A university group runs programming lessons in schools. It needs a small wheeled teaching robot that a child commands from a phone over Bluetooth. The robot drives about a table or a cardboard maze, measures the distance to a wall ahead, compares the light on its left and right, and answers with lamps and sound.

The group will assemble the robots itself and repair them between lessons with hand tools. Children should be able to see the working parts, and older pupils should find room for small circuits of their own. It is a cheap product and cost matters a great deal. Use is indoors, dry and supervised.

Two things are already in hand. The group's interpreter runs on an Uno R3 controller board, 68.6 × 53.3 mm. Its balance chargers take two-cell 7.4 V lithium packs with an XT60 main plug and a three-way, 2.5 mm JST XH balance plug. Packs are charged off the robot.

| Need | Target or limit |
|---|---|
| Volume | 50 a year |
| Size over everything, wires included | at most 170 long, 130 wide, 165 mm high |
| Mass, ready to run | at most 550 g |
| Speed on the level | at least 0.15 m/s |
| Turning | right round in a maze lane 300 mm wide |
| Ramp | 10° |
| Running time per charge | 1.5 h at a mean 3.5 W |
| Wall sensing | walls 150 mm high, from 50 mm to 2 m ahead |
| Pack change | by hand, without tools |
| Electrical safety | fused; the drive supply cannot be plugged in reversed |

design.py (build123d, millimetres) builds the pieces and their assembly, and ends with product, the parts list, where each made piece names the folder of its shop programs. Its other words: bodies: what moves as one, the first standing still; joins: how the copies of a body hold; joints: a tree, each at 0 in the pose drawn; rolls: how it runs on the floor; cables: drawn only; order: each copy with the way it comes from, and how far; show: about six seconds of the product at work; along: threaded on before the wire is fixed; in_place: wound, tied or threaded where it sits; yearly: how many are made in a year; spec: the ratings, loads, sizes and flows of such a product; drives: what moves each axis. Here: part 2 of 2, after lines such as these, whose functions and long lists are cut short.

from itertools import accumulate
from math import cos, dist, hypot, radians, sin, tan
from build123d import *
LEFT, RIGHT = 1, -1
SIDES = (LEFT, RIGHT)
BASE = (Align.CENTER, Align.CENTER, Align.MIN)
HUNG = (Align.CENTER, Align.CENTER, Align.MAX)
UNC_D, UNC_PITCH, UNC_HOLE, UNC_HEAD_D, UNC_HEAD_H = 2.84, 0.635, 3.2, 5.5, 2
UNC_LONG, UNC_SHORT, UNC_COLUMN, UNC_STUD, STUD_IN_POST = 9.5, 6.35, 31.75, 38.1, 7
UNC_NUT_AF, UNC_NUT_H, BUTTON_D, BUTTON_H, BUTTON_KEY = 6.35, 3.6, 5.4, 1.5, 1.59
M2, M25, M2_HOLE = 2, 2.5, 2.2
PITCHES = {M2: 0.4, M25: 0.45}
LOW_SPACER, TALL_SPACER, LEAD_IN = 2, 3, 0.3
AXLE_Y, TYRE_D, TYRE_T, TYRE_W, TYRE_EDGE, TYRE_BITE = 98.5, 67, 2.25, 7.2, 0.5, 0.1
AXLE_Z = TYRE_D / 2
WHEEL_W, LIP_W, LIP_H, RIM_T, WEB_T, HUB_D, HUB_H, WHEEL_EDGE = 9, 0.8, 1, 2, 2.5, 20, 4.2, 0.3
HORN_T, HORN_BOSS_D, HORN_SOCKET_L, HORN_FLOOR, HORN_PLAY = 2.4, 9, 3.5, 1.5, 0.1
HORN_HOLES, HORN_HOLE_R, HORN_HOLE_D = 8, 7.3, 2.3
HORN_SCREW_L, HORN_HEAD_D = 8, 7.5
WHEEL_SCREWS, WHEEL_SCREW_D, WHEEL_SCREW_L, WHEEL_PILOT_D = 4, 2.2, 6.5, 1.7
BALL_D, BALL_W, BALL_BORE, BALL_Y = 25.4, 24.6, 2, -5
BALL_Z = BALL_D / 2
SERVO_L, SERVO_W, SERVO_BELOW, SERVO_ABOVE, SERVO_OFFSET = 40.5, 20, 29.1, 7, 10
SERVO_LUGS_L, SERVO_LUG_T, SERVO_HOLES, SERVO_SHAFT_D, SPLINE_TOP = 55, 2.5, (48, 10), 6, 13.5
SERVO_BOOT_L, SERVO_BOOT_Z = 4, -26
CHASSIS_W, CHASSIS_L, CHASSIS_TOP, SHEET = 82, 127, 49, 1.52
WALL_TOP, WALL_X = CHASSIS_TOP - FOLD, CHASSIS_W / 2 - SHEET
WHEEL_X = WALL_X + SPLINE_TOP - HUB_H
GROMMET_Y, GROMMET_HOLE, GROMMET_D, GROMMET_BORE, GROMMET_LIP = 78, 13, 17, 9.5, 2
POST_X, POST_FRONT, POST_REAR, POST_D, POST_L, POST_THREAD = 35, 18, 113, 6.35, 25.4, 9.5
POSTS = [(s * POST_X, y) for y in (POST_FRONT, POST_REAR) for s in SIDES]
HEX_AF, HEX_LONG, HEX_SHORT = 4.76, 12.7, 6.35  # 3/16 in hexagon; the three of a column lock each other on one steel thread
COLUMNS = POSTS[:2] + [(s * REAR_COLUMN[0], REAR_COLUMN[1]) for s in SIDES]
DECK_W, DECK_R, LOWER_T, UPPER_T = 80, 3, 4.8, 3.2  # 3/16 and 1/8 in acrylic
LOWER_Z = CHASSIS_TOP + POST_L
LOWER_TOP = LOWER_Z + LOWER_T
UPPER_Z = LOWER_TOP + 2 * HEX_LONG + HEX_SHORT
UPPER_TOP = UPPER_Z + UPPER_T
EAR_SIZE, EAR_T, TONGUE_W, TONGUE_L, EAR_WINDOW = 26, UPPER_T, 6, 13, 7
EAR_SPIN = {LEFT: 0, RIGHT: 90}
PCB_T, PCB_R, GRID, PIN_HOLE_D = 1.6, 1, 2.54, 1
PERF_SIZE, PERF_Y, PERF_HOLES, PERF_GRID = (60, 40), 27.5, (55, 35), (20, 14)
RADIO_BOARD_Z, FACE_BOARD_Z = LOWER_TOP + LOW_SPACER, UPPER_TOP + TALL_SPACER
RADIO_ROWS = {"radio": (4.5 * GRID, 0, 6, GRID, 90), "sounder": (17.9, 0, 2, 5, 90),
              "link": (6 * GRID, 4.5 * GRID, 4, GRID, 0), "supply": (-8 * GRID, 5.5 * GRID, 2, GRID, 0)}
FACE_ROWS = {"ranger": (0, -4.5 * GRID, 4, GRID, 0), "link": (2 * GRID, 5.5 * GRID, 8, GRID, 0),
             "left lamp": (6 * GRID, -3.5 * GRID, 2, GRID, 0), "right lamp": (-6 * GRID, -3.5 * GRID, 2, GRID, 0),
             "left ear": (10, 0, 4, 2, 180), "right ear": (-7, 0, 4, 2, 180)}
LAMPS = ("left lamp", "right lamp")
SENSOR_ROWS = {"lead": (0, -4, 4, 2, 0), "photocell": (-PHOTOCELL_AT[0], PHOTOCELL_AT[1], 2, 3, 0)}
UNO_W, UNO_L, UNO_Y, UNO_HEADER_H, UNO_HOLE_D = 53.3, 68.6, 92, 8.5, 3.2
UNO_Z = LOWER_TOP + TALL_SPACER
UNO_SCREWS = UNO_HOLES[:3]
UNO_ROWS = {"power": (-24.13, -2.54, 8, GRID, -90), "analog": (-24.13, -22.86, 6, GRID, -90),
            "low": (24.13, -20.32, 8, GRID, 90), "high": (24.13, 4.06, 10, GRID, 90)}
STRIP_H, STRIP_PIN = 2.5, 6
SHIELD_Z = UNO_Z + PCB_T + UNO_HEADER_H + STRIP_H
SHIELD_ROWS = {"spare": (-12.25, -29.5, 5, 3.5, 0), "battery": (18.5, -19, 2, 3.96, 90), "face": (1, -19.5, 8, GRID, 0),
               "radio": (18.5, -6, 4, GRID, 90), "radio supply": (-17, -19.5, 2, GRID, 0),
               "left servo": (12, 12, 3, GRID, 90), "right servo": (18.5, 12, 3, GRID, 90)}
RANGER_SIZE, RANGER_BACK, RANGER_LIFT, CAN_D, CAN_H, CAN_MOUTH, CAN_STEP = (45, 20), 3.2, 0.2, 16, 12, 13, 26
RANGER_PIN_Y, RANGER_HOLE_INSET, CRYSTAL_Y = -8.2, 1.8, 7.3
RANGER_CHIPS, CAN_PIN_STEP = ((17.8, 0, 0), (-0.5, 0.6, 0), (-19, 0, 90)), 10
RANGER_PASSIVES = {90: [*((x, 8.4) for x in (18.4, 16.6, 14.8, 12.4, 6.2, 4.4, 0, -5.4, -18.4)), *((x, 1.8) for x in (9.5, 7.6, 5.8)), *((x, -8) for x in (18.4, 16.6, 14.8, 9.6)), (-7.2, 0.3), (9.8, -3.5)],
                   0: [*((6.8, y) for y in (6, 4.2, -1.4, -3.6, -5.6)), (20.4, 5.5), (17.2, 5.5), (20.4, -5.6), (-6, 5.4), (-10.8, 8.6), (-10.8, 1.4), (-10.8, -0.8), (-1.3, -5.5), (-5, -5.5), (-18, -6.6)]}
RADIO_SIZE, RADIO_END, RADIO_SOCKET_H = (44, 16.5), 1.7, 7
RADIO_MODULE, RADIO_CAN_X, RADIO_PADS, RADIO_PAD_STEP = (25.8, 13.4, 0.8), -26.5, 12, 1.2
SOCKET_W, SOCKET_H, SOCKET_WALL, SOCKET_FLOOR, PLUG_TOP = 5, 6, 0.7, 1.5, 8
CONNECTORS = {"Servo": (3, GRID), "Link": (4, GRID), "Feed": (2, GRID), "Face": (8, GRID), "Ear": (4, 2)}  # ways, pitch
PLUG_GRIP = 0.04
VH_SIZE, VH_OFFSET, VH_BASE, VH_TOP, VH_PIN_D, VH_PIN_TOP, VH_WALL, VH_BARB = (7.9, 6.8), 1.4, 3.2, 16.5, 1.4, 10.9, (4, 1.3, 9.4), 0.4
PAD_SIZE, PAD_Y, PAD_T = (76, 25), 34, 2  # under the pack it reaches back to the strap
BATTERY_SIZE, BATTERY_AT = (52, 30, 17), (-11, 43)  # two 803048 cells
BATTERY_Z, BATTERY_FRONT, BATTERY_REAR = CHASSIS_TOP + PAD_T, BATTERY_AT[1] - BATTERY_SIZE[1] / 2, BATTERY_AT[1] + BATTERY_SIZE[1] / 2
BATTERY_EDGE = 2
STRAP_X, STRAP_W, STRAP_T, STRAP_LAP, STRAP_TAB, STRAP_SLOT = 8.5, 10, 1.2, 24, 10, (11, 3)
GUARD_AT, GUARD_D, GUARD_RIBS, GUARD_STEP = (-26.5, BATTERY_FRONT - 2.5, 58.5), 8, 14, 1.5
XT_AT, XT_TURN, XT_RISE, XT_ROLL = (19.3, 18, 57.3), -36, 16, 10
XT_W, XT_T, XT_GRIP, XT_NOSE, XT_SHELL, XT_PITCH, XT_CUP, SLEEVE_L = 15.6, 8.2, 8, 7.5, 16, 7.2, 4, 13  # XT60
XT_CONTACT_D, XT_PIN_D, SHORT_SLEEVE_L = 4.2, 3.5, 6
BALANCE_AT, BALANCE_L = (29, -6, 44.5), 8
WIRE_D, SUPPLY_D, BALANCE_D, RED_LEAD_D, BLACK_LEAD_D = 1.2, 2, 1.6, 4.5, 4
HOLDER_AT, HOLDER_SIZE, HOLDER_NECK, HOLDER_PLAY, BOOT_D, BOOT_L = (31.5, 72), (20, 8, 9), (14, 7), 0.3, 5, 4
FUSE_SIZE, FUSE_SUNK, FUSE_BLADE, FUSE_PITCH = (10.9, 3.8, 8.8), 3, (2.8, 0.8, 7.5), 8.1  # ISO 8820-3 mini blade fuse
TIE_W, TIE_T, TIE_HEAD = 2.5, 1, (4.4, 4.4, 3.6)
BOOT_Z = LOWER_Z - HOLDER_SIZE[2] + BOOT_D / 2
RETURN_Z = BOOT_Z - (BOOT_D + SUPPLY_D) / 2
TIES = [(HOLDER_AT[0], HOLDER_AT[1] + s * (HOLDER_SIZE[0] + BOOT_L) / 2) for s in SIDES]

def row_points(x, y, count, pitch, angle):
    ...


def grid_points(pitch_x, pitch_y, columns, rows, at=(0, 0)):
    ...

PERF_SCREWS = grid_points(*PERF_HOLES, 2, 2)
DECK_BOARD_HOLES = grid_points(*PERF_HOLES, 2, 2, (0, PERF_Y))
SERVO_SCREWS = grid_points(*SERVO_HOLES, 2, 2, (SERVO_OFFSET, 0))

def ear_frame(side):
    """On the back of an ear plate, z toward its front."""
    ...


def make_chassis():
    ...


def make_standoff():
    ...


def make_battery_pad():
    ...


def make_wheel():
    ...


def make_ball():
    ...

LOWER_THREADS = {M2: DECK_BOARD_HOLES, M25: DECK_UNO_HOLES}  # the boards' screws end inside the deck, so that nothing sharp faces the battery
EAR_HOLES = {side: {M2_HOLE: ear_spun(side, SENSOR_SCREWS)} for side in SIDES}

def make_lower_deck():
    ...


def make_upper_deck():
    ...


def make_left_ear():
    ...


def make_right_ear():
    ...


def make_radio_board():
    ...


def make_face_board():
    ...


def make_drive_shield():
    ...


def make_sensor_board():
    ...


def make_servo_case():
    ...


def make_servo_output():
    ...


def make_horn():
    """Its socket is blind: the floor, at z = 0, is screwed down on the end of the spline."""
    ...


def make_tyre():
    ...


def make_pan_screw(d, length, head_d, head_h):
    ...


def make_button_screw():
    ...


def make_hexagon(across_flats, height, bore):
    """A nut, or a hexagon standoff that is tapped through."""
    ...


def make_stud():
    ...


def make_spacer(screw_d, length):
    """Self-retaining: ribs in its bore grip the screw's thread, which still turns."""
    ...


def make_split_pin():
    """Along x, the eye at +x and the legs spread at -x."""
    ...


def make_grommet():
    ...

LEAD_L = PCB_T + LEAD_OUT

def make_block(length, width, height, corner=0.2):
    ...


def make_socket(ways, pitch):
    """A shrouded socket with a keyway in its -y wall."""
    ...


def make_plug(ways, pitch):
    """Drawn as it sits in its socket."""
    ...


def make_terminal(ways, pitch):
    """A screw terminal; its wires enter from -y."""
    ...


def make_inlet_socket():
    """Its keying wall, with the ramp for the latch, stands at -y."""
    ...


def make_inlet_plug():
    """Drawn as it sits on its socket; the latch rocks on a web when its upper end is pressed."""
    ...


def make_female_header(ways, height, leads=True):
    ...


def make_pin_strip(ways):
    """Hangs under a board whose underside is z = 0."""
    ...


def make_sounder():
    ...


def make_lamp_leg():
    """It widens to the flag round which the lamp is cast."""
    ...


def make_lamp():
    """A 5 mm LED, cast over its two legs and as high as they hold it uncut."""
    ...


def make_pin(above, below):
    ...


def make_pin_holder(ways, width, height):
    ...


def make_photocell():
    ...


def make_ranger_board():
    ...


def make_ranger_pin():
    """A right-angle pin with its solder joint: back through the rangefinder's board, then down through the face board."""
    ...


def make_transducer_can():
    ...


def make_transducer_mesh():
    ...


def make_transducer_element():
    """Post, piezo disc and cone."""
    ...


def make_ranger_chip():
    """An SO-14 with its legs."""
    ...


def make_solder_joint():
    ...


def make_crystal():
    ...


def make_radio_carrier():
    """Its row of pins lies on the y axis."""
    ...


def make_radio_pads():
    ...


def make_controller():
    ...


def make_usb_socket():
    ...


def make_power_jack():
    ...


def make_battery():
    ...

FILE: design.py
def make_battery_strap():
    """Drawn closed, about the pack's middle; z = 0 is the underside of the chassis. Its ends lap there, and the tab hangs free."""
    depth, height = BATTERY_SIZE[1], SHEET + PAD_T + BATTERY_SIZE[2]
    with BuildPart() as strap:
        with BuildSketch(Plane.YZ):
            with BuildSketch(mode=Mode.PRIVATE) as inside:
                Rectangle(depth, height, align=(Align.CENTER, Align.MIN))
                fillet(inside.vertices().group_by(Axis.Y)[-1], BATTERY_EDGE)
            offset(inside.sketch, STRAP_T)
            add(inside.sketch, mode=Mode.SUBTRACT)
            with Locations((0, -STRAP_T)):
                Rectangle(STRAP_LAP, STRAP_T, align=(Align.CENTER, Align.MAX))
            with Locations(Pos(-STRAP_LAP / 2, -STRAP_T) * Rot(0, 0, 30)):
                Rectangle(STRAP_TAB, STRAP_T, align=Align.MAX)
        extrude(amount=STRAP_W / 2, both=True)
    return strap.part


def make_fuse():
    """Its blades hang below z = 0."""
    length, width, height = FUSE_SIZE
    with BuildPart() as fuse:
        Box(length, width, height, align=BASE)
        with Locations((0, 0, height - 1.2)), GridLocations(0, width, 1, 2):
            Box(length, 0.8, height - FUSE_SUNK - 1.2, align=HUNG, mode=Mode.SUBTRACT)
        with GridLocations(FUSE_PITCH, 0, 2, 1):
            Box(*FUSE_BLADE, align=HUNG)
    return fuse.part


def make_fuse_holder():
    """Its leads are moulded into the boots, along x; its shoulder, z = 0, lies against the deck."""
    length, _, height = HOLDER_SIZE
    with BuildPart() as holder:
        Box(*HOLDER_SIZE, align=HUNG)
        fillet(holder.edges().filter_by(Axis.X).group_by(Axis.Z)[0], BOOT_D / 2)
        with BuildSketch():
            RectangleRounded(*HOLDER_NECK, PCB_R)
        extrude(amount=LOWER_T)
        chamfer(holder.edges().group_by(Axis.Z)[-1], LEAD_IN)
        with Locations((0, 0, BOOT_D / 2 - height)):
            Cylinder(BOOT_D / 2, length + 2 * BOOT_L, rotation=(0, 90, 0))
        with Locations((0, 0, LOWER_T - FUSE_SUNK)):
            Box(FUSE_SIZE[0] + 0.2, FUSE_SIZE[1] + 0.2, FUSE_SUNK, align=BASE, mode=Mode.SUBTRACT)
            with GridLocations(FUSE_PITCH, 0, 2, 1):
                Box(FUSE_BLADE[0] + 0.2, FUSE_BLADE[1] - PLUG_GRIP, FUSE_BLADE[2] + 0.5, align=HUNG, mode=Mode.SUBTRACT)
    return holder.part


def make_cable_tie():
    """Over the deck, whose top is z = 0, and down round a boot and the black wire."""
    drop = LOWER_TOP - RETURN_Z + SUPPLY_D / 2
    with BuildPart() as tie:
        with BuildSketch(Plane.XZ):
            with BuildSketch(mode=Mode.PRIVATE) as inside:
                Rectangle(BOOT_D, drop, align=(Align.CENTER, Align.MAX))
                fillet(inside.vertices().group_by(Axis.Y)[0], BOOT_D / 2 - 0.1)
            offset(inside.sketch, TIE_T)
            add(inside.sketch, mode=Mode.SUBTRACT)
        extrude(amount=TIE_W / 2, both=True)
        with Locations((-BOOT_D / 2, 0, -LOWER_T - 1)):
            Box(TIE_HEAD[2], TIE_HEAD[1] - 1, TIE_HEAD[0], align=(Align.MAX, Align.CENTER, Align.MAX))
    return tie.part


def make_lead_guard():
    """The ribbed sleeve over the cells' tabs."""
    with BuildPart() as guard:
        Cylinder(GUARD_D / 2 - 0.5, GUARD_RIBS * GUARD_STEP, align=BASE)
        with Locations([(0, 0, (k + 0.5) * GUARD_STEP) for k in range(GUARD_RIBS)]):
            Cylinder(GUARD_D / 2, 0.55 * GUARD_STEP)
        split(bisect_by=Plane.XZ.offset(GUARD_AT[1] - BATTERY_FRONT))
    return guard.part


def xt_sketch(less=0):
    """The XT60's section: bevelled on the minus side, +x."""
    with BuildSketch() as section:
        Rectangle(XT_W - 2 * less, XT_T - 2 * less)
        chamfer(section.vertices().group_by(Axis.X)[-1], 1.8 - 0.6 * less)
    return section.sketch


def make_battery_plug():
    with BuildPart() as plug:
        extrude(xt_sketch(), XT_GRIP)
        extrude(Plane.XY.offset(XT_GRIP) * xt_sketch(0.8 - PLUG_GRIP / 2), XT_NOSE)
        with Locations((0, 0, XT_GRIP / 2)), GridLocations(0, XT_T, 1, 2):
            Box(9, 0.6, 4, mode=Mode.SUBTRACT)
        with GridLocations(XT_PITCH, 0, 2, 1):
            Cylinder(2.9, 1.5, align=BASE, mode=Mode.SUBTRACT)
            Hole((XT_CONTACT_D - PLUG_GRIP) / 2)
    return plug.part


def make_supply_plug():
    with BuildPart() as plug:
        extrude(xt_sketch(), XT_SHELL)
        extrude(xt_sketch(0.8), XT_NOSE + 0.3, mode=Mode.SUBTRACT)
        with Locations((0, 0, XT_SHELL)), GridLocations(XT_PITCH, 0, 2, 1):
            Cylinder(2.9, 1.5, align=HUNG, mode=Mode.SUBTRACT)
            Hole((XT_CONTACT_D - PLUG_GRIP) / 2)
    return plug.part


def make_socket_contact():
    """Its solder cup stands out behind the plug."""
    with BuildPart() as contact:
        with Locations((0, 0, XT_GRIP + XT_NOSE)):
            Cylinder(XT_CONTACT_D / 2, XT_CUP + XT_GRIP + XT_NOSE, align=HUNG)
            Cylinder(XT_PIN_D / 2, XT_NOSE, align=HUNG, mode=Mode.SUBTRACT)
    return contact.part


def make_pin_contact():
    with BuildPart() as contact:
        with Locations((0, 0, XT_SHELL + XT_CUP)):
            Cylinder(XT_CONTACT_D / 2, XT_CUP + XT_SHELL - XT_NOSE - 0.3, align=HUNG)
            Cylinder(XT_PIN_D / 2, XT_CUP + XT_SHELL - 1, align=HUNG)
    return contact.part


def make_shrink_sleeve(length):
    with BuildPart() as sleeve:
        Cylinder(2.7, length, align=HUNG)
        Cylinder((XT_CONTACT_D - PLUG_GRIP) / 2, length, align=HUNG, mode=Mode.SUBTRACT)
    return sleeve.part


def make_balance_plug():
    """JST XH, three ways at 2.5; the wires enter at -x."""
    with BuildPart() as plug:
        Box(BALANCE_L, 8.2, 4.4, align=(Align.MIN, Align.CENTER, Align.CENTER))
        chamfer(plug.edges().group_by(Axis.X)[-1], 0.5)
        Box(1, 9.8, 5.2, align=(Align.MIN, Align.CENTER, Align.CENTER))
        with Locations((0, 0, 2.2)), GridLocations(0, 5, 1, 2):
            Box(BALANCE_L - 1, 0.8, 1.2, align=(Align.MIN, Align.CENTER, Align.CENTER))
        with Locations((BALANCE_L, 0, 0)), GridLocations(0, 2.5, 1, 3):
            Box(4, 1, 1, mode=Mode.SUBTRACT)
    return plug.part


# ---------------------------------------------------------------- places
FLIP = Rot(180, 0, 0)
SERVO = {s: Plane((s * WALL_X, AXLE_Y, AXLE_Z), x_dir=(0, -1, 0), z_dir=(s, 0, 0)).location for s in SIDES}
RADIO_BOARD, FACE_BOARD = Pos(0, PERF_Y, RADIO_BOARD_Z), Pos(0, PERF_Y, FACE_BOARD_Z)
UNO, SHIELD = Pos(0, UNO_Y, UNO_Z), Pos(0, UNO_Y, SHIELD_Z)
SENSOR = {s: ear_frame(s) * Rot(0, 0, EAR_SPIN[s]) * Pos(0, 0, -LOW_SPACER) * Rot(0, 180, 0) for s in SIDES}
XT = Pos(*XT_AT) * Rot(0, 0, XT_TURN) * Rot(XT_RISE, 0, 0) * Rot(0, XT_ROLL, 0) * Rot(-90, 0, 0)


def on(board, row, height=PCB_T):
    """The place of a part on a row of pins."""
    return board * Pos(row[0], row[1], height) * Rot(0, 0, row[4])


RANGER = on(FACE_BOARD, FACE_ROWS["ranger"]) * Pos(0, -RANGER_BACK - PCB_T, RANGER_LIFT + RANGER_SIZE[1] / 2) * Rot(90, 0, 0)
EYES = [RANGER * Pos(s * CAN_STEP / 2, 0) for s in SIDES]
RADIO = RADIO_BOARD * Pos(*RADIO_ROWS["radio"][:2], PCB_T + RADIO_SOCKET_H + STRIP_H)
SERVO_SOCKETS = [on(SHIELD, SHIELD_ROWS[name]) for name in ("left servo", "right servo")]
RADIO_SOCKETS = [on(RADIO_BOARD, RADIO_ROWS["link"]), on(SHIELD, SHIELD_ROWS["radio"])]
FACE_SOCKETS = [on(FACE_BOARD, FACE_ROWS["link"]), on(SHIELD, SHIELD_ROWS["face"])]
EAR_SOCKETS = [on(FACE_BOARD, FACE_ROWS[name]) for name in ("left ear", "right ear")] + [on(SENSOR[s], SENSOR_ROWS["lead"]) for s in SIDES]
FEED_SOCKET = on(SHIELD, SHIELD_ROWS["radio supply"])
INLET = on(SHIELD, SHIELD_ROWS["battery"])
HOLDER = Pos(*HOLDER_AT, LOWER_Z) * Rot(0, 0, 90)
HORNS = [SERVO[s] * Pos(0, 0, SPLINE_TOP) for s in SIDES]
EAR_SCREWS = [ear_frame(s) * Pos(*p) for s in SIDES for p in EAR_HOLES[s][M2_HOLE]]


# ---------------------------------------------------------------- leads
COLOURS = {"red": "#d8342a", "black": "#161616", "white": "#ecebe6", "yellow": "#e2c22e", "blue": "#3348a0", "green": "#2f7a5c", "orange": "#d9772b", "brown": "#5b3a24"}


def end(place, pitch):
    """Where a lead leaves a plug along its z: the point, the step from wire to wire, and the way out."""
    plane = Plane(place)
    return plane.origin, plane.x_dir * pitch, plane.z_dir


def plug_end(socket, pitch=GRID, aside=0):
    return end(socket * Pos(aside * pitch, 0, PLUG_TOP), pitch)


def lead(colours, d, first, stations, last, sleeved=(0, 0)):
    """A cable for each wire of a lead, from one end through stations (point, step from wire to wire) to the other; sleeved: how far each end runs on straight to its contact."""
    stations = [first[:2], *stations, last[:2]]
    cables = []
    for k, colour in enumerate(colours.split()):
        points = [Vector(p) + Vector(step) * (k - colours.count(" ") / 2) for p, step in stations]
        run = [0, *accumulate((b - a).length for a, b in zip(points, points[1:]))]
        curve = Edge.make_spline(points, [Vector(first[2]), -Vector(last[2])], parameters=run, scale=False)
        count = max(6, round(curve.length / (4 * d)))
        way = [(curve @ (i / count), curve % (i / count)) for i in range(count + 1)]
        way[:0] = [(curve @ 0 - curve % 0 * sleeved[0], curve % 0)] if sleeved[0] else []
        way += [(curve @ 1 + curve % 1 * sleeved[1], curve % 1)] if sleeved[1] else []
        through = [["frame", [round(v, 2) for v in point], [round(v, 3) for v in heading]] for point, heading in way]
        cables.append({"d": d, "finish": COLOURS[colour] + " plastic", "through": through})
    return cables


def servo_end(side):
    return (SERVO[side] * Pos(SERVO_OFFSET - SERVO_L / 2 - SERVO_BOOT_L, 0, SERVO_BOOT_Z)).position, (0, 0, WIRE_D), (0, 1, 0)


def supply_end(pole):
    return end(XT * Pos(pole * XT_PITCH / 2, 0, XT_GRIP + XT_SHELL + SHORT_SLEEVE_L), 0)


def boot_end(way):
    return (HOLDER_AT[0], HOLDER_AT[1] + way * (HOLDER_SIZE[0] / 2 + BOOT_L), BOOT_Z), ONE, (0, way, 0)


def inlet_end(pole):
    return end(INLET * Pos(pole * SHIELD_ROWS["battery"][3] / 2, 0, VH_TOP - 3), 0)


def under_chassis(side):
    """From a servo's boot, forward between the servos and up through the grommet."""
    return [*(((side * x, y, AXLE_Z), (0, 0, WIRE_D)) for x, y in ((12.2, 117), (8.2, 118.7), (4.2, 117), (2.5, 112), (2.5, 100))),
            ((side * 2, 84, 36.5), (0, 0.7, 1)), ((side * 1.6, GROMMET_Y, CHASSIS_TOP - 1), (0, WIRE_D, 0))]


ONE = (0, 0, 0)
LEADS = [
    # battery to its XT60 plug and its balance plug
    *lead("red", RED_LEAD_D, ((-29, BATTERY_FRONT, 59), ONE, (0, -1, 0)), [((-28.8, 20, 58.7), ONE), ((-24, 8.8, 57.8), ONE), ((-13, 3.8, 57), ONE), ((2, 6.3, 56.2), ONE)],
          end(XT * Pos(-XT_PITCH / 2, 0, -XT_CUP) * FLIP, 0)),
    *lead("black", BLACK_LEAD_D, ((-29, BATTERY_FRONT, 54), ONE, (0, -1, 0)), [((-28.5, 18, 53.2), ONE), ((-22, 7, 52.2), ONE), ((-9, 1.2, 52.7), ONE), ((3, -0.7, 53), ONE)],
          end(XT * Pos(XT_PITCH / 2, 0, -SLEEVE_L) * FLIP, 0), sleeved=(0, SLEEVE_L - XT_CUP)),
    *lead("black black red", BALANCE_D, ((-2.5, BATTERY_FRONT, 60), (-BALANCE_D, 0, 0), (0, -1, 0)),
          [((-3, 20.5, 58), (-BALANCE_D, 0, 0)), ((-2.8, 13, 52.8), (-BALANCE_D, 0, 0)), ((-1, 5.5, 50.2), (-1.5, -0.5, 0)), ((3, -2, 49.5), (-1.2, -1, 0)), ((10, -5.5, 46.3), (-0.5, -1.5, 0)), ((19, -6, 44.5), (0, -1.8, 0))],
          (BALANCE_AT, (0, -2.5, 0), (-1, 0, 0))),
    # supply lead: red from the XT60 plug into the fuse holder and on to the inlet, black beneath the holder; both up through the lower deck
    # both lie in a loop beside the pack, so that the XT60 pair can be drawn out at the front and held by both halves
    *lead("red", SUPPLY_D, supply_end(-1),
          [((35.7, 50, 65.7), ONE), ((33, 56.7, 60.7), ONE), ((26.1, 60.3, 59), ONE), ((18.1, 56.3, 59.9), ONE), ((18.3, 48.4, 63.8), ONE), ((24.1, 46.2, 67.3), ONE), ((29.8, 50, 68.6), ONE)],
          boot_end(-1), sleeved=(SHORT_SLEEVE_L - XT_CUP, 0)),
    *lead("red", SUPPLY_D, boot_end(1), [((32, 90.8, 70.2), ONE), ((32.5, 92.8, 76), ONE), ((32.5, 92.8, 96), ONE), ((31.5, 89.5, 112), ONE), ((27, 81, 121.5), ONE), ((20.5, 73, 120), ONE)], inlet_end(-1)),
    *lead("black", SUPPLY_D, supply_end(1),
          [((41, 46, 65.7), ONE), ((38.2, 54, 60.6), ONE), ((32.9, 59.1, 55.8), ONE), ((26, 60.8, 55.6), ONE), ((18.1, 56.3, 56.7), ONE), ((18.3, 48.4, 60.3), ONE),
           ((24.2, 46, 63.2), ONE), ((30, 49.9, 64.5), ONE), *(((HOLDER_AT[0], HOLDER_AT[1] + along, RETURN_Z), ONE) for along in (-12, -9, -4, 4, 9, 12, 14)),
           ((31, 92.5, 67), ONE), ((30.3, 95.2, 75), ONE), ((30.3, 95.2, 96), ONE), ((29.3, 93, 111), ONE), ((25.3, 86.5, 120.3), ONE), ((20, 77.5, 119.3), ONE)],
          inlet_end(1), sleeved=(SHORT_SLEEVE_L - XT_CUP, 0)),
    # servos: the left lead goes round the outside of the stack, the right one through the lower deck
    *lead("white red black", WIRE_D, servo_end(LEFT),
          [*under_chassis(LEFT), ((9, 76, 55), (0, WIRE_D, 0)), ((26, 70, 55.5), (0.3, 1.2, 0)), ((38, 66, 63), (0.9, 0.6, -0.6)), ((43.3, 62, 80), (WIRE_D, 0, 0)), ((44.8, 56, 102), (WIRE_D, 0, 0)),
           ((42.5, 58, 120), (WIRE_D, 0, 0)), ((36, 72, 128), (1, 0.6, 0)), ((22, 92, 125), (0.7, 1, 0)), ((13, 103, 113), (0, 1.8, 0))], plug_end(SERVO_SOCKETS[0])),
    *lead("white red black", WIRE_D, servo_end(RIGHT),
          [*under_chassis(RIGHT), ((2, 81, 57.5), (-0.6, 1.1, 0)), ((19, 94, 62), (-0.7, 1.1, 0)), ((29.5, 101, 68.5), (0, WIRE_D, 0)), ((31.5, 102, 78), (0, WIRE_D, 0)),
           ((32, 102.5, 98), (0, WIRE_D, 0)), ((31, 103.5, 108), (0, 1.5, 0)), ((26.5, 104, 112.6), (0, 1.8, 0)), ((20.8, 104, 111), (0, 2.2, 0))], plug_end(SERVO_SOCKETS[1])),
    # radio board to the drive shield: signals at +x, supply at -x
    *lead("black green blue red", WIRE_D, plug_end(RADIO_SOCKETS[0]),
          [((17, 42.4, 96), (2, -0.3, 0)), ((26, 50, 96), (1, -0.7, 0.3)), ((34.5, 58, 96), (0.7, -0.3, 0.9)), ((37, 70, 104), (0.3, -0.4, 1.3)), ((31, 82, 112), (0.5, 0.8, 0.8)), ((22, 86, 111.5), (0, 1.9, 0))], plug_end(RADIO_SOCKETS[1])),
    *lead("black red", WIRE_D, end(on(RADIO_BOARD, RADIO_ROWS["supply"]), GRID),
          [((-22.5, 44, 92), (3, 0, -1)), ((-20, 52, 101), (3.5, 1, -2)), ((-17.5, 61, 109), (2, 0, 0)), ((-17, 69, 110.5), (2.2, 0, 0))], plug_end(FEED_SOCKET)),
    # face board to the drive shield: six wires over the top
    *lead("black blue white yellow red red", WIRE_D, plug_end(FACE_SOCKETS[0], aside=-1),
          [((4, 42.5, 135), (2.1, -0.3, -0.3)), ((12, 47, 141), (0.9, -0.9, -0.3)), ((22, 56, 135), (1.1, -0.4, 0.3)), ((17, 68, 124), (1.2, 0.5, -0.3)), ((3, 72.5, 114), (1.8, 0, -0.6))], plug_end(FACE_SOCKETS[1], aside=-1)),
    *lead("orange black", WIRE_D, plug_end(FACE_SOCKETS[0], aside=3),
          [((16.5, 41.5, 133), (1.8, 0.5, -0.8)), ((28, 43, 138), (0, 1.3, 0.3)), ((41.5, 44, 138), (0.6, 0.3, 1.1)), ((48.3, 45, 129), (1.3, 0, 0)), ((42, 47, 120), (0.6, 0, -WIRE_D)), ((28, 56, 117), (0, 1, -0.8)), ((14, 63.5, 116.5), (0.9, 0.9, -0.6)), ((9, 70.5, 111.5), (1.9, 0.3, -0.3))],
          plug_end(FACE_SOCKETS[1], aside=3)),
    # ears to the face board, pin to pin: ground, 5 V, spare, signal
    *lead("black red white yellow", WIRE_D, plug_end(EAR_SOCKETS[0], -2),
          [((13, 27, 138), (1.4, 0, 0)), ((17, 30, 147.5), (WIRE_D, 0, 0)), ((18, 37.5, 148), (WIRE_D, 0.2, 0)), ((16, 39.5, 137), (1.2, 0.5, 0)), ((21, 35.5, 128.5), (1.3, 1, -0.3))], plug_end(EAR_SOCKETS[2], -2)),
    *lead("black red white yellow", WIRE_D, plug_end(EAR_SOCKETS[1], -2),
          [((-7, 29, 133.5), (1.6, 0, 0.3)), ((-11, 35, 137.5), (0.9, 0.5, 1.2)), ((-19, 35.5, 135), (0, 0, 1.6))], plug_end(EAR_SOCKETS[3], -2)),
]

if __name__ == "__main__":
    wheel, tyre, standoff, sensor_board = make_wheel(), make_tyre(), make_standoff(), make_sensor_board()
    servo_case, servo_output, horn, cable_tie = make_servo_case(), make_servo_output(), make_horn(), make_cable_tie()
    long_screw, column_screw = (make_pan_screw(UNC_D, length, UNC_HEAD_D, UNC_HEAD_H) for length in (UNC_LONG, UNC_COLUMN))
    horn_screw, wheel_screw = make_pan_screw(M25, HORN_SCREW_L, HORN_HEAD_D, 2), make_pan_screw(WHEEL_SCREW_D, WHEEL_SCREW_L, 4.2, 1.8)
    face_screw, ear_screw, radio_screw = (make_pan_screw(M2, length, 4, 1.6) for length in (12, 10, 8))
    controller_screw = make_pan_screw(M25, 8, 5, 2.1)
    servo_nut, board_nut = make_hexagon(UNC_NUT_AF, UNC_NUT_H, UNC_D), make_hexagon(4, 1.6, M2)
    long_hexagon, short_hexagon = (make_hexagon(HEX_AF, length, UNC_D) for length in (HEX_LONG, HEX_SHORT))
    stud, button_screw = make_stud(), make_button_screw()
    low_spacer, tall_spacer, controller_spacer = make_spacer(M2, LOW_SPACER), make_spacer(M2, TALL_SPACER), make_spacer(M25, TALL_SPACER)
    can, mesh, element, ranger_chip = make_transducer_can(), make_transducer_mesh(), make_transducer_element(), make_ranger_chip()
    ranger_passive, ranger_joint, radio_pads = make_block(1.6, 0.8, 0.6, 0.1), make_solder_joint(), make_radio_pads()
    lamp, photocell, radio_chip = make_lamp(), make_photocell(), make_block(2.9, 1.6, 1.1)
    ranger_pin, radio_pin, lamp_leg = make_ranger_pin(), make_pin(LEAD_L, STRIP_H + STRIP_PIN), make_lamp_leg()
    socket_contact, pin_contact, short_sleeve = make_socket_contact(), make_pin_contact(), make_shrink_sleeve(SHORT_SLEEVE_L)
    socket = {kind: make_socket(ways, pitch) for kind, (ways, pitch) in CONNECTORS.items()}
    plug = {kind: make_plug(ways, pitch) for kind, (ways, pitch) in CONNECTORS.items()}
    header = {ways: make_female_header(ways, UNO_HEADER_H, leads=False) for ways in (6, 8, 10)}
    strip = {ways: make_pin_strip(ways) for ways in (6, 8, 10)}

    assembly = Compound(children=[
        make_chassis(),  # Chassis-1
        Pos(0, GROMMET_Y, CHASSIS_TOP - SHEET / 2) * make_grommet(),  # Grommet-1
        *[Pos(x, y, CHASSIS_TOP) * standoff for x, y in POSTS],  # Standoff
        *[Pos(x, y, CHASSIS_TOP - SHEET) * FLIP * long_screw for x, y in POSTS],  # Standoff screw
        # drive
        *[SERVO[s] * servo_case for s in SIDES],  # Servo case
        *[SERVO[s] * servo_output for s in SIDES],  # Servo output
        *[SERVO[s] * Pos(x, y, SHEET) * long_screw for s in SIDES for x, y in SERVO_SCREWS],  # Servo screw
        *[SERVO[s] * Pos(x, y, -SERVO_LUG_T - UNC_NUT_H) * Rot(0, 0, 30) * servo_nut for s in SIDES for x, y in SERVO_SCREWS],  # Servo nut
        *[place * horn for place in HORNS],  # Horn
        *[place * Pos(0, 0, HORN_FLOOR) * horn_screw for place in HORNS],  # Horn screw
        *[place * Pos(0, 0, -HUB_H) * wheel for place in HORNS],  # Wheel
        *[place * Pos(0, 0, HORN_T) * hole * wheel_screw for place in HORNS for hole in PolarLocations(HORN_HOLE_R, WHEEL_SCREWS)],  # Wheel screw
        *[place * Pos(0, 0, WHEEL_W / 2 - HUB_H) * tyre for place in HORNS],  # Tyre
        Pos(0, BALL_Y, BALL_Z) * Rot(0, 90, 0) * make_ball(),  # Ball-1
        Pos(0, BALL_Y, BALL_Z) * make_split_pin(),  # Split pin-1
        # battery bay
        Pos(0, 0, CHASSIS_TOP) * make_battery_pad(),  # Battery pad-1
        Pos(STRAP_X, BATTERY_AT[1], CHASSIS_TOP - SHEET) * make_battery_strap(),  # Battery strap-1
        Pos(*BATTERY_AT, BATTERY_Z) * make_battery(),  # Battery-1
        Pos(*GUARD_AT) * Rot(0, 90, 0) * make_lead_guard(),  # Lead guard-1
        XT * make_battery_plug(),  # Battery plug-1
        *[XT * Pos(s * XT_PITCH / 2, 0) * socket_contact for s in SIDES],  # Socket contact
        XT * Pos(XT_PITCH / 2, 0) * make_shrink_sleeve(SLEEVE_L),  # Shrink sleeve-1
        XT * Pos(0, 0, XT_GRIP) * make_supply_plug(),  # Supply plug-1
        *[XT * Pos(s * XT_PITCH / 2, 0, XT_GRIP) * pin_contact for s in SIDES],  # Pin contact
        *[XT * Pos(s * XT_PITCH / 2, 0, XT_GRIP + XT_SHELL) * FLIP * short_sleeve for s in SIDES],  # Short sleeve
        Pos(*BALANCE_AT) * make_balance_plug(),  # Balance plug-1
        HOLDER * make_fuse_holder(),  # Fuse holder-1
        HOLDER * Pos(0, 0, LOWER_T - FUSE_SUNK) * make_fuse(),  # Fuse-1
        *[Pos(x, y, LOWER_TOP) * cable_tie for x, y in TIES],  # Cable tie
        # lower deck and columns
        Pos(0, 0, LOWER_Z) * make_lower_deck(),  # Lower deck-1
        *[Pos(x, y, LOWER_TOP) * long_screw for x, y in POSTS[2:]],  # Deck screw
        *[Pos(x, y, LOWER_Z - STUD_IN_POST) * stud for x, y in COLUMNS[:2]],  # Stud
        *[Pos(x, y, LOWER_Z) * FLIP * column_screw for x, y in COLUMNS[2:]],  # Column screw
        *[Pos(x, y, LOWER_TOP) * long_hexagon for x, y in COLUMNS],  # Column foot
        *[Pos(x, y, LOWER_TOP + HEX_LONG) * Rot(0, 0, 20) * short_hexagon for x, y in COLUMNS],  # Column middle
        *[Pos(x, y, LOWER_TOP + HEX_LONG + HEX_SHORT) * long_hexagon for x, y in COLUMNS],  # Column top
        # radio board
        RADIO_BOARD * make_radio_board(),  # Radio board-1
        on(RADIO_BOARD, RADIO_ROWS["sounder"]) * make_sounder(),  # Sounder-1
        on(RADIO_BOARD, RADIO_ROWS["radio"]) * make_female_header(6, RADIO_SOCKET_H),  # Radio socket-1
        RADIO * make_radio_carrier(),  # Radio carrier-1
        RADIO * Rot(0, 0, 90) * make_pin_holder(6, GRID, 1.5),  # Radio header-1
        *[RADIO * Pos(x, y) * radio_pin for x, y in row_points(0, 0, 6, GRID, 90)],  # Radio pin
        RADIO * Pos(-29, 0, PCB_T) * make_block(*RADIO_MODULE),  # Radio module-1
        *[RADIO * Pos(RADIO_CAN_X, 0, PCB_T) * Rot(0, 0, turn) * Pos(0, -RADIO_MODULE[1] / 2) * radio_pads for turn in (0, 180)],  # Radio pads
        RADIO * Pos(RADIO_CAN_X, 0, PCB_T + RADIO_MODULE[2]) * make_block(17.5, 12.6, 2, 0.6),  # Radio can-1
        RADIO * Pos(-39.5, 0, PCB_T + RADIO_MODULE[2]) * make_block(2.2, 8, 1.2),  # Radio antenna-1
        RADIO * Pos(-6, 0, PCB_T) * make_block(1.6, 2, 1.1),  # Radio lamp-1
        *[RADIO * Pos(-12, y, PCB_T) * radio_chip for y in (-5, 0, 5)],  # Radio chip
        # controller and drive shield
        UNO * make_controller(),  # Controller-1
        UNO * Pos(11.4, 32.6, PCB_T) * make_usb_socket(),  # USB socket-1
        UNO * Pos(-19, 30, PCB_T) * make_power_jack(),  # Power jack-1
        UNO * Pos(-10, -11, PCB_T) * make_block(9, 35.5, 7),  # Processor-1
        on(UNO, UNO_ROWS["analog"]) * header[6],  # Header 6-1
        *[on(UNO, UNO_ROWS[name]) * header[8] for name in ("power", "low")],  # Header 8
        on(UNO, UNO_ROWS["high"]) * header[10],  # Header 10-1
        *[UNO * Pos(x, y, -TALL_SPACER) * controller_spacer for x, y in UNO_SCREWS],  # Controller spacer
        *[UNO * Pos(x, y, PCB_T) * controller_screw for x, y in UNO_SCREWS],  # Controller screw
        SHIELD * make_drive_shield(),  # Drive shield-1
        on(SHIELD, UNO_ROWS["analog"], 0) * strip[6],  # Pin strip 6-1
        *[on(SHIELD, UNO_ROWS[name], 0) * strip[8] for name in ("power", "low")],  # Pin strip 8
        on(SHIELD, UNO_ROWS["high"], 0) * strip[10],  # Pin strip 10-1
        on(SHIELD, SHIELD_ROWS["spare"]) * make_terminal(*SHIELD_ROWS["spare"][2:4]),  # Spare terminal-1
        INLET * make_inlet_socket(),  # Inlet socket-1
        INLET * make_inlet_plug(),  # Inlet plug-1
        # upper deck and face
        Pos(0, 0, UPPER_Z) * make_upper_deck(),  # Upper deck-1
        *[Pos(x, y, UPPER_TOP) * button_screw for x, y in COLUMNS],  # Top screw
        FACE_BOARD * make_face_board(),  # Face board-1
        *[on(FACE_BOARD, FACE_ROWS[name]) * lamp for name in LAMPS],  # Lamp
        *[FACE_BOARD * Pos(x, y, PCB_T) * lamp_leg for name in LAMPS for x, y in row_points(*FACE_ROWS[name])],  # Lamp leg
        RANGER * make_ranger_board(),  # Ranger board-1
        RANGER * Pos(0, RANGER_PIN_Y, -PCB_T) * make_pin_holder(4, GRID, 2),  # Ranger header-1
        *[RANGER * Pos(x, y) * ranger_pin for x, y in row_points(0, RANGER_PIN_Y, 4, GRID, 0)],  # Ranger pin
        RANGER * Pos(0, CRYSTAL_Y) * make_crystal(),  # Ranger crystal-1
        *[RANGER * Pos(x, y, -PCB_T) * Rot(180, 0, angle) * ranger_chip for x, y, angle in RANGER_CHIPS],  # Ranger chip
        *[RANGER * Pos(x, y, -PCB_T) * Rot(180, 0, angle) * ranger_passive for angle, points in RANGER_PASSIVES.items() for x, y in points],  # Ranger passive
        *[RANGER * Pos(x, y, -PCB_T) * FLIP * ranger_joint for x, y in grid_points(CAN_STEP, CAN_PIN_STEP, 2, 2)],  # Ranger joint
        *[eye * can for eye in EYES],  # Transducer can
        *[eye * Pos(0, 0, 2) * mesh for eye in EYES],  # Transducer mesh
        *[eye * Pos(0, 0, 2) * element for eye in EYES],  # Transducer element
        # ears
        ear_frame(LEFT) * make_left_ear(),  # Left ear-1
        ear_frame(RIGHT) * make_right_ear(),  # Right ear-1
        *[SENSOR[s] * sensor_board for s in SIDES],  # Sensor board
        *[on(SENSOR[s], SENSOR_ROWS["photocell"], 0) * FLIP * photocell for s in SIDES],  # Photocell
        *[place * Pos(0, 0, EAR_T) * ear_screw for place in EAR_SCREWS],  # Ear screw
        *[place * FLIP * low_spacer for place in EAR_SCREWS],  # Ear spacer
        *[place * Pos(0, 0, -LOW_SPACER - PCB_T) * FLIP * board_nut for place in EAR_SCREWS],  # Ear nut
        # fastening of the radio board and the face board
        *[Pos(x, y, LOWER_TOP) * low_spacer for x, y in DECK_BOARD_HOLES],  # Low spacer
        *[Pos(x, y, UPPER_TOP) * tall_spacer for x, y in DECK_BOARD_HOLES],  # Tall spacer
        *[RADIO_BOARD * Pos(x, y, PCB_T) * radio_screw for x, y in PERF_SCREWS],  # Radio board screw
        *[FACE_BOARD * Pos(x, y, PCB_T) * face_screw for x, y in PERF_SCREWS],  # Face board screw
        *[Pos(x, y, UPPER_Z) * FLIP * board_nut for x, y in DECK_BOARD_HOLES],  # Board nut
        # sockets and plugs of the leads
        *[place * socket["Servo"] for place in SERVO_SOCKETS],  # Servo socket
        *[place * plug["Servo"] for place in SERVO_SOCKETS],  # Servo plug
        *[place * socket["Link"] for place in RADIO_SOCKETS],  # Link socket
        *[place * plug["Link"] for place in RADIO_SOCKETS],  # Link plug
        *[place * socket["Face"] for place in FACE_SOCKETS],  # Face socket
        *[place * plug["Face"] for place in FACE_SOCKETS],  # Face plug
        *[place * socket["Ear"] for place in EAR_SOCKETS],  # Ear socket
        *[place * plug["Ear"] for place in EAR_SOCKETS],  # Ear plug
        FEED_SOCKET * socket["Feed"],  # Feed socket-1
        FEED_SOCKET * plug["Feed"],  # Feed plug-1
    ])


def copies(name, *numbers):
    return [f"{name}-{n}" for n in numbers]


def every(name, count):
    return copies(name, *range(1, count + 1))

def made(folder, material, finish):
    return {"folder": folder, "material": material, "finish": finish}


def bought(name, finish, material, grams, **more):
    return {"bought": name, "finish": finish, "material": material, "grams": grams, **more}


def thread(male, start, stop, d=UNC_D, at=(0, 0)):
    return {"male": male, "d": d, "pitch": PITCHES.get(d, UNC_PITCH), "from": [*at, start], "to": [*at, stop]}


def unc_screw(inches, length, grams):
    return bought(f"pan head screw 4-40 x {inches} in, cross recess", "zinc steel", "steel", grams, threads=[thread(True, 0, -length)])


def hexagon_standoff(inches, length, grams):
    return bought(f"hexagon standoff 4-40 x {inches} in, female-female", "#a8a297 aluminium", "aluminium", grams, threads=[thread(False, 0, length)])


def put(names, way=None, travel=30):
    return {"put": [names] if isinstance(names, str) else names, **({"from": [round(v, 4) for v in way], "travel": travel} if way else {})}


UP, DOWN, FRONT = (0, 0, 1), (0, 0, -1), (0, -1, 0)
SERVO_UNIT = "continuous-rotation hobby servo, standard size, 4.8-6 V, 1.5 A stall, 0.31 N m, 50 rpm"
RANGER_UNIT = "HC-SR04 ultrasonic rangefinder module 5 V 15 mA"
RADIO_UNIT = "Bluetooth serial radio module RN-42 on carrier, 3.3-6 V 45 mA"
UNO_UNIT = "Arduino Uno R3 controller module, 7-12 V in, 5 V out"
BATTERY_UNIT = "lithium polymer battery pack 2S 7.4 V 1000 mAh 25C, with leads"
PLUG_UNIT = "XT60 female plug 60 A"
SUPPLY_UNIT = "XT60 male plug 60 A"
LAMP_UNIT = "LED 5 mm, water-clear, white, 20 mA"
BLACK, TIN = "black plastic", "#c9c9c4 steel"


def drive_steps(n, side):
    out, inward, four = (side, 0, 0), (-side, 0, 0), range(4 * n - 3, 4 * n + 1)
    return [{"put": [f"Servo case-{n}", f"Servo output-{n}"], "path": [[-side * 15, 0, 0], [0, 0, -40]]},
            put(copies("Servo screw", *four), out), put(copies("Servo nut", *four), inward, 8),
            {"group": f"wheel {n}", "steps": [put(f"Wheel-{n}"), put(f"Tyre-{n}", out), put(f"Horn-{n}", out), put(copies("Wheel screw", *four), out)]},
            put(f"@wheel {n}", out), put(f"Horn screw-{n}", out)]


def ear_steps(n, side, name):
    plane, two = Plane(ear_frame(side)), (2 * n - 1, 2 * n)
    front, back = tuple(plane.z_dir), tuple(-plane.z_dir)
    return [{"group": f"sensor {n}", "steps": [put(f"Sensor board-{n}"), put(f"Photocell-{n}", front), put(f"Ear socket-{n + 2}", back)]},
            {"group": name, "steps": [put(f"{name}-1"), put(copies("Ear screw", *two), front), put(copies("Ear spacer", *two), back), put(f"@sensor {n}", back), put(copies("Ear nut", *two), back)]},
            put(f"@{name}", tuple(plane.y_dir), 40), put(f"Ear plug-{n + 2}", back, 6)]


RANGER_PARTS = ["Ranger board-1", "Ranger header-1", *every("Ranger pin", 4), "Ranger crystal-1", *every("Ranger chip", 3), *every("Ranger joint", 4),
                *every("Ranger passive", sum(map(len, RANGER_PASSIVES.values()))), *every("Transducer can", 2), *every("Transducer mesh", 2), *every("Transducer element", 2)]
RADIO_PARTS = ["Radio carrier-1", "Radio header-1", *every("Radio pin", 6), "Radio module-1", *every("Radio pads", 2), "Radio can-1", "Radio antenna-1", "Radio lamp-1", *every("Radio chip", 3)]
COLUMN_PARTS = ["Column foot", "Column middle", "Column top"]
HEADERS = ["Header 6-1", *every("Header 8", 2), "Header 10-1"]
STRIPS = ["Pin strip 6-1", *every("Pin strip 8", 2), "Pin strip 10-1"]
UNO_PARTS = ["Controller-1", "USB socket-1", "Power jack-1", "Processor-1", *HEADERS]
ON_SHIELD = ["Spare terminal-1", "Inlet socket-1", *every("Servo socket", 2), "Link socket-2", "Feed socket-1", "Face socket-2"]
ON_RADIO_BOARD = ["Sounder-1", "Radio socket-1", "Link socket-1"]
ON_FACE_BOARD = ["Face socket-1", *every("Ear socket", 2)]
PLUGGED = [(f"{kind} plug-{n}", f"{kind} socket-{n}") for kind, count in (("Servo", 2), ("Link", 2), ("Feed", 1), ("Face", 2), ("Ear", 4), ("Inlet", 1)) for n in range(1, count + 1)]
SPACED = [(f"{spacer} spacer-{n}", f"{screw} screw-{n}") for spacer, screw, count in (("Low", "Radio board", 4), ("Tall", "Face board", 4), ("Controller", "Controller", 3), ("Ear", "Ear", 4)) for n in range(1, count + 1)]

product = {
    "name": "Wheeled teaching robot",
    "yearly": 50,
    "pieces": {
        "Chassis": made("chassis", "aluminium 5052-H32", "aluminium"),
        "Standoff": {**made("standoff", "aluminium 6061-T6", "aluminium"), "threads": [thread(False, 0, POST_THREAD), thread(False, POST_L, POST_L - POST_THREAD)]},
        "Wheel": made("wheel", "acetal (POM)", BLACK),
        "Ball": made("ball", "HDPE", BLACK),
        "Battery pad": made("battery_pad", "foam", "black foam"),
        "Lower deck": {**made("lower_deck", "acrylic", "clear"), "threads": [thread(False, LOWER_T, 0, d, at) for d, points in LOWER_THREADS.items() for at in points]},
        "Upper deck": made("upper_deck", "acrylic", "clear"),
        "Left ear": made("left_ear", "acrylic", "clear"),
        "Right ear": made("right_ear", "acrylic", "clear"),
        "Radio board": made("radio_board", "FR4", "#1e7a42 plastic"),
        "Face board": made("face_board", "FR4", "#1e7a42 plastic"),
        "Drive shield": made("drive_shield", "FR4", "#161d33 plastic"),
        "Sensor board": made("sensor_board", "FR4", "#22384f plastic"),
        "Servo case": bought(SERVO_UNIT, BLACK, "ABS", 41),
        "Servo output": bought(SERVO_UNIT, "white plastic", "PA6", 1.5, threads=[thread(False, SPLINE_TOP, SPLINE_TOP - HORN_SCREW_L, M25)]),
        "Horn": bought("round horn 20 mm for a 25-tooth spline", BLACK, "PA6", 0.9),
        "Horn screw": bought("flanged pan head screw M2.5 x 8, cross recess", "blackened steel", "steel", 0.7, threads=[thread(True, 0, -HORN_SCREW_L, M25)]),
        "Wheel screw": {"bought": "TAPPING 2.2x6.5", "finish": "blackened steel"},
        "Tyre": bought("rubber band tyre, 50 bore x 8 x 2.5", "#3d3a3c rubber", "rubber NR", 3.7),
        "Split pin": bought("split pin ASME B18.8.1 1/16 x 1-1/2 in", "zinc steel", "steel", 0.6, set=True),
        "Grommet": bought("rubber grommet for a 13 mm hole", "black rubber", "rubber", 0.7),
        **{name: unc_screw("3/8", UNC_LONG, 0.7) for name in ("Standoff screw", "Servo screw", "Deck screw")},
        "Column screw": unc_screw("1-1/4", UNC_COLUMN, 1.5),
        "Top screw": bought("button head socket screw 4-40 x 1/4 in", "zinc steel", "steel", 0.45, threads=[thread(True, 0, -UNC_SHORT)]),
        "Servo nut": bought("nylon-insert lock nut 4-40", "zinc steel", "steel", 0.6, threads=[thread(False, 0, UNC_NUT_H)]),
        "Stud": bought("threaded stud 4-40 x 1-1/2 in", "zinc steel", "steel", 1.4, threads=[thread(True, UNC_STUD, 0)]),
        **{name: hexagon_standoff("1/2", HEX_LONG, 0.5) for name in ("Column foot", "Column top")},
        "Column middle": hexagon_standoff("1/4", HEX_SHORT, 0.25),
        "Radio board screw": {"bought": "ISO7045 M2x8"},
        "Face board screw": {"bought": "ISO7045 M2x12"},
        "Ear screw": {"bought": "ISO7045 M2x10"},
        "Controller screw": {"bought": "ISO7045 M2.5x8"},
        "Board nut": {"bought": "ISO4032 M2"},
        "Ear nut": {"bought": "ISO4032 M2"},
        **{name: bought("self-retaining nylon spacer for M2, 4 x 2", "white plastic", "PA6", 0.02) for name in ("Low spacer", "Ear spacer")},
        "Tall spacer": bought("self-retaining nylon spacer for M2, 4 x 3", "white plastic", "PA6", 0.03),
        "Controller spacer": bought("self-retaining nylon spacer for M2.5, 5 x 3", "white plastic", "PA6", 0.03),
        "Battery strap": bought("double-sided hook-and-loop strap 10 x 140", "black fabric", "fabric", 0.7),
        "Fuse holder": bought("in-line mini blade fuse holder 32 V 10 A, with leads", BLACK, "PVC", 3),
        "Fuse": bought("mini blade fuse 4 A 32 V, breaks 1000 A", "#c98a96 plastic", "PA6", 0.6),
        "Cable tie": bought("cable tie 2.5 x 100", BLACK, "PA6", 0.15),
        "Battery": bought(BATTERY_UNIT, BLACK, "lithium polymer", 60),
        "Lead guard": bought(BATTERY_UNIT, "#55514e plastic", "PVC", 1),
        "Battery plug": bought(PLUG_UNIT, "#e0a62e plastic", "PA6", 2),
        "Socket contact": bought(PLUG_UNIT, "brass", "brass", 1.2),
        "Shrink sleeve": bought("heat-shrink sleeve 6 mm", "#242224 plastic", "PVC", 0.2),
        "Short sleeve": bought("heat-shrink sleeve 6 mm", "#242224 plastic", "PVC", 0.1),
        "Balance plug": bought("JST XH plug 3-way, 2.5 mm, 3 A", "white plastic", "PA6", 0.4),
        "Supply plug": bought(SUPPLY_UNIT, "#e0a62e plastic", "PA6", 1.2),
        "Pin contact": bought(SUPPLY_UNIT, "brass", "brass", 1.1),
        "Ranger board": bought(RANGER_UNIT, "#14306e plastic", "FR4", 3),
        "Ranger header": bought(RANGER_UNIT, BLACK, "PBT", 0.1),
        "Ranger pin": bought(RANGER_UNIT, TIN, "brass", 0.05),
        "Ranger crystal": bought(RANGER_UNIT, TIN, "steel", 0.5),
        "Ranger chip": bought(RANGER_UNIT, BLACK, "epoxy", 0.13),
        "Ranger passive": bought(RANGER_UNIT, "#8a6a4a plastic", "ceramic", 0.005),
        "Ranger joint": bought(RANGER_UNIT, TIN, "tin", 0.02),
        "Transducer can": bought(RANGER_UNIT, "aluminium", "aluminium", 1.5),
        "Transducer mesh": bought(RANGER_UNIT, "#1c1a19 plastic", "PA6", 0.2),
        "Transducer element": bought(RANGER_UNIT, "aluminium", "aluminium", 0.4),
        "Radio carrier": bought(RADIO_UNIT, "#a8352b plastic", "FR4", 2.2),
        "Radio header": bought(RADIO_UNIT, BLACK, "PBT", 0.1),
        "Radio pin": bought(RADIO_UNIT, "brass", "brass", 0.05),
        "Radio module": bought(RADIO_UNIT, "#1c5c40 plastic", "FR4", 0.7),
        "Radio pads": bought(RADIO_UNIT, TIN, "tin", 0.03),
        "Radio can": bought(RADIO_UNIT, TIN, "steel", 0.6),
        "Radio antenna": bought(RADIO_UNIT, "#2a3f86 plastic", "ceramic", 0.05),
        "Radio lamp": bought(RADIO_UNIT, "#8dff4a plastic", "epoxy", 0.01),
        "Radio chip": bought(RADIO_UNIT, BLACK, "epoxy", 0.02),
        "Controller": bought(UNO_UNIT, "#0f4c63 plastic", "FR4", 14),
        "USB socket": bought(UNO_UNIT, TIN, "steel", 3),
        "Power jack": bought(UNO_UNIT, BLACK, "PBT", 1.5),
        "Processor": bought(UNO_UNIT, BLACK, "epoxy", 3.5),
        **{f"Header {ways}": bought(UNO_UNIT, BLACK, "PBT", ways / 10) for ways in (6, 8, 10)},
        **{f"Pin strip {ways}": bought(f"pin header 1 x {ways}, 2.54 mm, 3 A", BLACK, "PBT", ways / 16) for ways in (6, 8, 10)},
        "Radio socket": bought("female header 1 x 6, 2.54 mm, 3 A", BLACK, "PBT", 0.5),
        "Spare terminal": bought("screw terminal 5-way, 3.5 mm, 10 A", "#3c7a3a plastic", "PA6", 2.8),
        "Inlet socket": bought("JST VH header B2P-VH, keyed, 2-way, 3.96 mm, 10 A", BLACK, "PA6", 0.6),
        "Inlet plug": bought("JST VH plug VHR-2N, keyed and latched, 2-way, 3.96 mm, 10 A", BLACK, "PA6", 0.8),
        "Sounder": bought("piezo sounder 9.6 mm, 5 V", BLACK, "PBT", 0.9),
        "Lamp": bought(LAMP_UNIT, "clear", "epoxy", 0.2),
        "Lamp leg": bought(LAMP_UNIT, TIN, "steel", 0.06),
        "Photocell": bought("photocell GL5528, 5 mm", "#b58a74 plastic", "ceramic", 0.2),
        **{f"{kind} {half}": bought(f"keyed {half} {ways}-way, {pitch} mm, 3 A", "#e6dcc3 plastic" if kind == "Ear" else BLACK, "PA6", ways / 12)
           for kind, (ways, pitch) in CONNECTORS.items() for half in ("socket", "plug")},
    },
    "bodies": {
        "frame": ["Chassis-1"],
        "left wheel": ["Servo output-1", "Horn-1", "Horn screw-1", "Wheel-1", "Tyre-1", *copies("Wheel screw", 1, 2, 3, 4)],
        "right wheel": ["Servo output-2", "Horn-2", "Horn screw-2", "Wheel-2", "Tyre-2", *copies("Wheel screw", 5, 6, 7, 8)],
        "ball": ["Ball-1"],
    },
    "joins": [
        ["Tyre-1", "Wheel-1", "press"], ["Tyre-2", "Wheel-2", "press"],
        ["Battery pad-1", "Chassis-1", "glue"], ["Lead guard-1", "Battery-1", "glue"],
        ["Battery strap-1", "Battery-1", "tie"], ["Battery strap-1", "Chassis-1", "tie"],
        *[[tie, held, "tie"] for tie in every("Cable tie", 2) for held in ("Fuse holder-1", "Lower deck-1")],
        ["Left ear-1", "Upper deck-1", "snap"], ["Right ear-1", "Upper deck-1", "snap"],
        *[[spacer, screw, "press"] for spacer, screw in SPACED],
        ["Supply plug-1", "Battery plug-1", "press"], ["Fuse-1", "Fuse holder-1", "press"], ["Shrink sleeve-1", "Socket contact-1", "press"],
        *[[f"Short sleeve-{n}", f"Pin contact-{n}", "press"] for n in (1, 2)],
        *[[f"{kind} contact-{n}", housing, "press"] for kind, housing in (("Socket", "Battery plug-1"), ("Pin", "Supply plug-1")) for n in (1, 2)],
        *[[pin, "Radio socket-1", "press"] for pin in every("Radio pin", 6)],
        *[[pin, "Radio carrier-1", "solder"] for pin in every("Radio pin", 6)],
        *[[pin, "Ranger board-1", "solder"] for pin in every("Ranger pin", 4)],
        *[[header, "Controller-1", "solder"] for header in HEADERS],
        *[[strip, header, "press"] for strip, header in zip(STRIPS, HEADERS)],
        *[[plug, socket, "press"] for plug, socket in PLUGGED],
        *[[part, "Drive shield-1", "solder"] for part in STRIPS + ON_SHIELD],
        *[[part, "Radio board-1", "solder"] for part in ON_RADIO_BOARD],
        *[[part, "Face board-1", "solder"] for part in ON_FACE_BOARD + every("Ranger pin", 4) + every("Lamp leg", 4)],
        *[[part, f"Sensor board-{n}", "solder"] for n in (1, 2) for part in (f"Photocell-{n}", f"Ear socket-{n + 2}")],
    ],
    "joints": [
        {"name": "left wheel", "type": "hinge", "on": "frame", "moves": "left wheel", "at": [WHEEL_X, AXLE_Y, AXLE_Z], "axis": [1, 0, 0]},
        {"name": "right wheel", "type": "hinge", "on": "frame", "moves": "right wheel", "at": [-WHEEL_X, AXLE_Y, AXLE_Z], "axis": [1, 0, 0]},
        {"name": "ball", "type": "hinge", "on": "frame", "moves": "ball", "at": [0, BALL_Y, BALL_Z], "axis": [1, 0, 0]},
    ],
    # The peak is the servo's stall torque; the rated torque is an estimate, a third of it.
    "drives": [{"joint": joint, "by": [f"Servo case-{n}", f"Servo output-{n}"], "rated": 0.1, "peak": 0.31, "speed": 300, "brake": False} for n, joint in ((1, "left wheel"), (2, "right wheel"))],
    "rolls": {"along": list(FRONT), "wheels": [["left wheel", "Tyre-1"], ["right wheel", "Tyre-2"], ["ball", "Ball-1"]]},
    # Rails:
    #   7.4 V, 3 A peak: battery -> XT60 plug -> 4 A blade fuse, 70 mm behind it -> keyed inlet plug -> reverse-polarity FET -> slide switch
    #     -> low-voltage cut-off (off at 6.6 V, on at 7.2 V). The switch or the plug cuts the pack off. It is charged off the robot, on a balancing charger.
    #   5.9 V, 3 A: step-down converter on the drive shield, for the servos; it holds this down to the cut-off.
    #     The controller holds its enable pin, so the stop command cuts the drives.
    #   5 V, 0.15 A: the controller's own regulator, for radio, rangefinder, lamps. It is fed through a diode,
    #     so an adapter in its jack, or USB, reaches neither the pack nor the servos.
    # Left and right servo (driver inside, 1.5 A stall each): D9 and D10, by their three-wire leads through the grommet. They have no brake or encoder.
    # Radio: D2 and D3, sounder: D4; both by the four-wire link lead, with 5 V by the two-wire feed lead.
    # Rangefinder: D7 and D8, lamps: D5 and D6; all by the eight-wire face lead.
    #: A0 and A1, by the four-wire ear leads and the face lead. Battery voltage: A2, for the warning before the cut-off.
    "cables": LEADS,
    "order": [
        put("Chassis-1"), put("Grommet-1", UP), put(every("Standoff", 4), UP), put(every("Standoff screw", 4), DOWN, 45),
        *drive_steps(1, LEFT), *drive_steps(2, RIGHT),
        put("Ball-1", FRONT), put("Split pin-1", (1, 0, 0), 45),
        put("Battery pad-1", UP),
        # each board takes its screws and spacers first, and goes onto its deck with them captive
        {"group": "radio board", "steps": [put("Radio board-1"), put(ON_RADIO_BOARD, UP), put(every("Radio board screw", 4), UP), put(every("Low spacer", 4), DOWN)]},
        {"group": "controller", "steps": [put(UNO_PARTS), put(every("Controller screw", 3), UP), put(every("Controller spacer", 3), DOWN)]},
        {"group": "shield", "steps": [put("Drive shield-1"), put(STRIPS, DOWN), put(ON_SHIELD, UP)]},
        {"group": "lower deck", "steps": [
            put("Lower deck-1"), put("Fuse holder-1", DOWN), {**put(every("Cable tie", 2)), "in_place": "tied"}, put("@radio board", UP), put("@controller", UP),
            put(every("Column screw", 2), DOWN, 40), *(put(copies(name, 3, 4), UP) for name in COLUMN_PARTS)]},
        put(every("Stud", 2), UP), put("@lower deck", UP, 45), put(every("Deck screw", 2), UP), *(put(every(name, 2), UP) for name in COLUMN_PARTS),
        put("@shield", UP), put(RADIO_PARTS, UP), put([*every("Servo plug", 2), *every("Link plug", 2), "Feed plug-1", "Face plug-2", "Inlet plug-1", "Fuse-1"], UP),
        {"group": "face board", "steps": [put("Face board-1"), put(ON_FACE_BOARD, UP),
                                          *(put([f"Lamp-{n}", *copies("Lamp leg", 2 * n - 1, 2 * n)], UP) for n in (1, 2)), put(RANGER_PARTS, UP),
                                          put(every("Face board screw", 4), UP), put(every("Tall spacer", 4), DOWN)]},
        {"group": "upper deck", "steps": [put("Upper deck-1"), put("@face board", UP), put(every("Board nut", 4), DOWN)]},
        put("@upper deck", UP), put(every("Top screw", 4), UP),
        # the ears click in over the front top screws, and come out again to free them
        *ear_steps(1, LEFT, "Left ear"), *ear_steps(2, RIGHT, "Right ear"),
        put(["Face plug-1", *every("Ear plug", 2)], UP),
        # the battery slides in last, level, from the robot's right and under its slack strap; it comes out the same way for charging
        put(["Battery-1", "Lead guard-1"], (RIGHT, 0, 0), 70), {**put("Battery strap-1"), "in_place": "threaded"},
        {"group": "power plugs", "steps": [put(["Battery plug-1", *every("Socket contact", 2)]), put("Shrink sleeve-1", tuple(-Plane(XT).z_dir), 10),
                                           put(["Supply plug-1", *every("Pin contact", 2)], tuple(Plane(XT).z_dir), 10), put(every("Short sleeve", 2), tuple(Plane(XT).z_dir), 10)]},
        put("@power plugs", (sin(radians(XT_TURN)), -cos(radians(XT_TURN)), 0), 60), put("Balance plug-1", FRONT),
    ],
    "show": [
        {"move": {"roll": 220}, "seconds": 2},
        {"light": True, "seconds": 0.6},
        {"move": {"roll": 140}, "seconds": 0.9},
        {"move": {"roll": 200}, "seconds": 0.7},
        {"move": {"roll": 0}, "seconds": 1.8},
    ],
    "spec": {"grams": 460, "size": [116, 150, 147], "volts": 7.4, "watts": 3.5, "run_hours": 1.5},
}
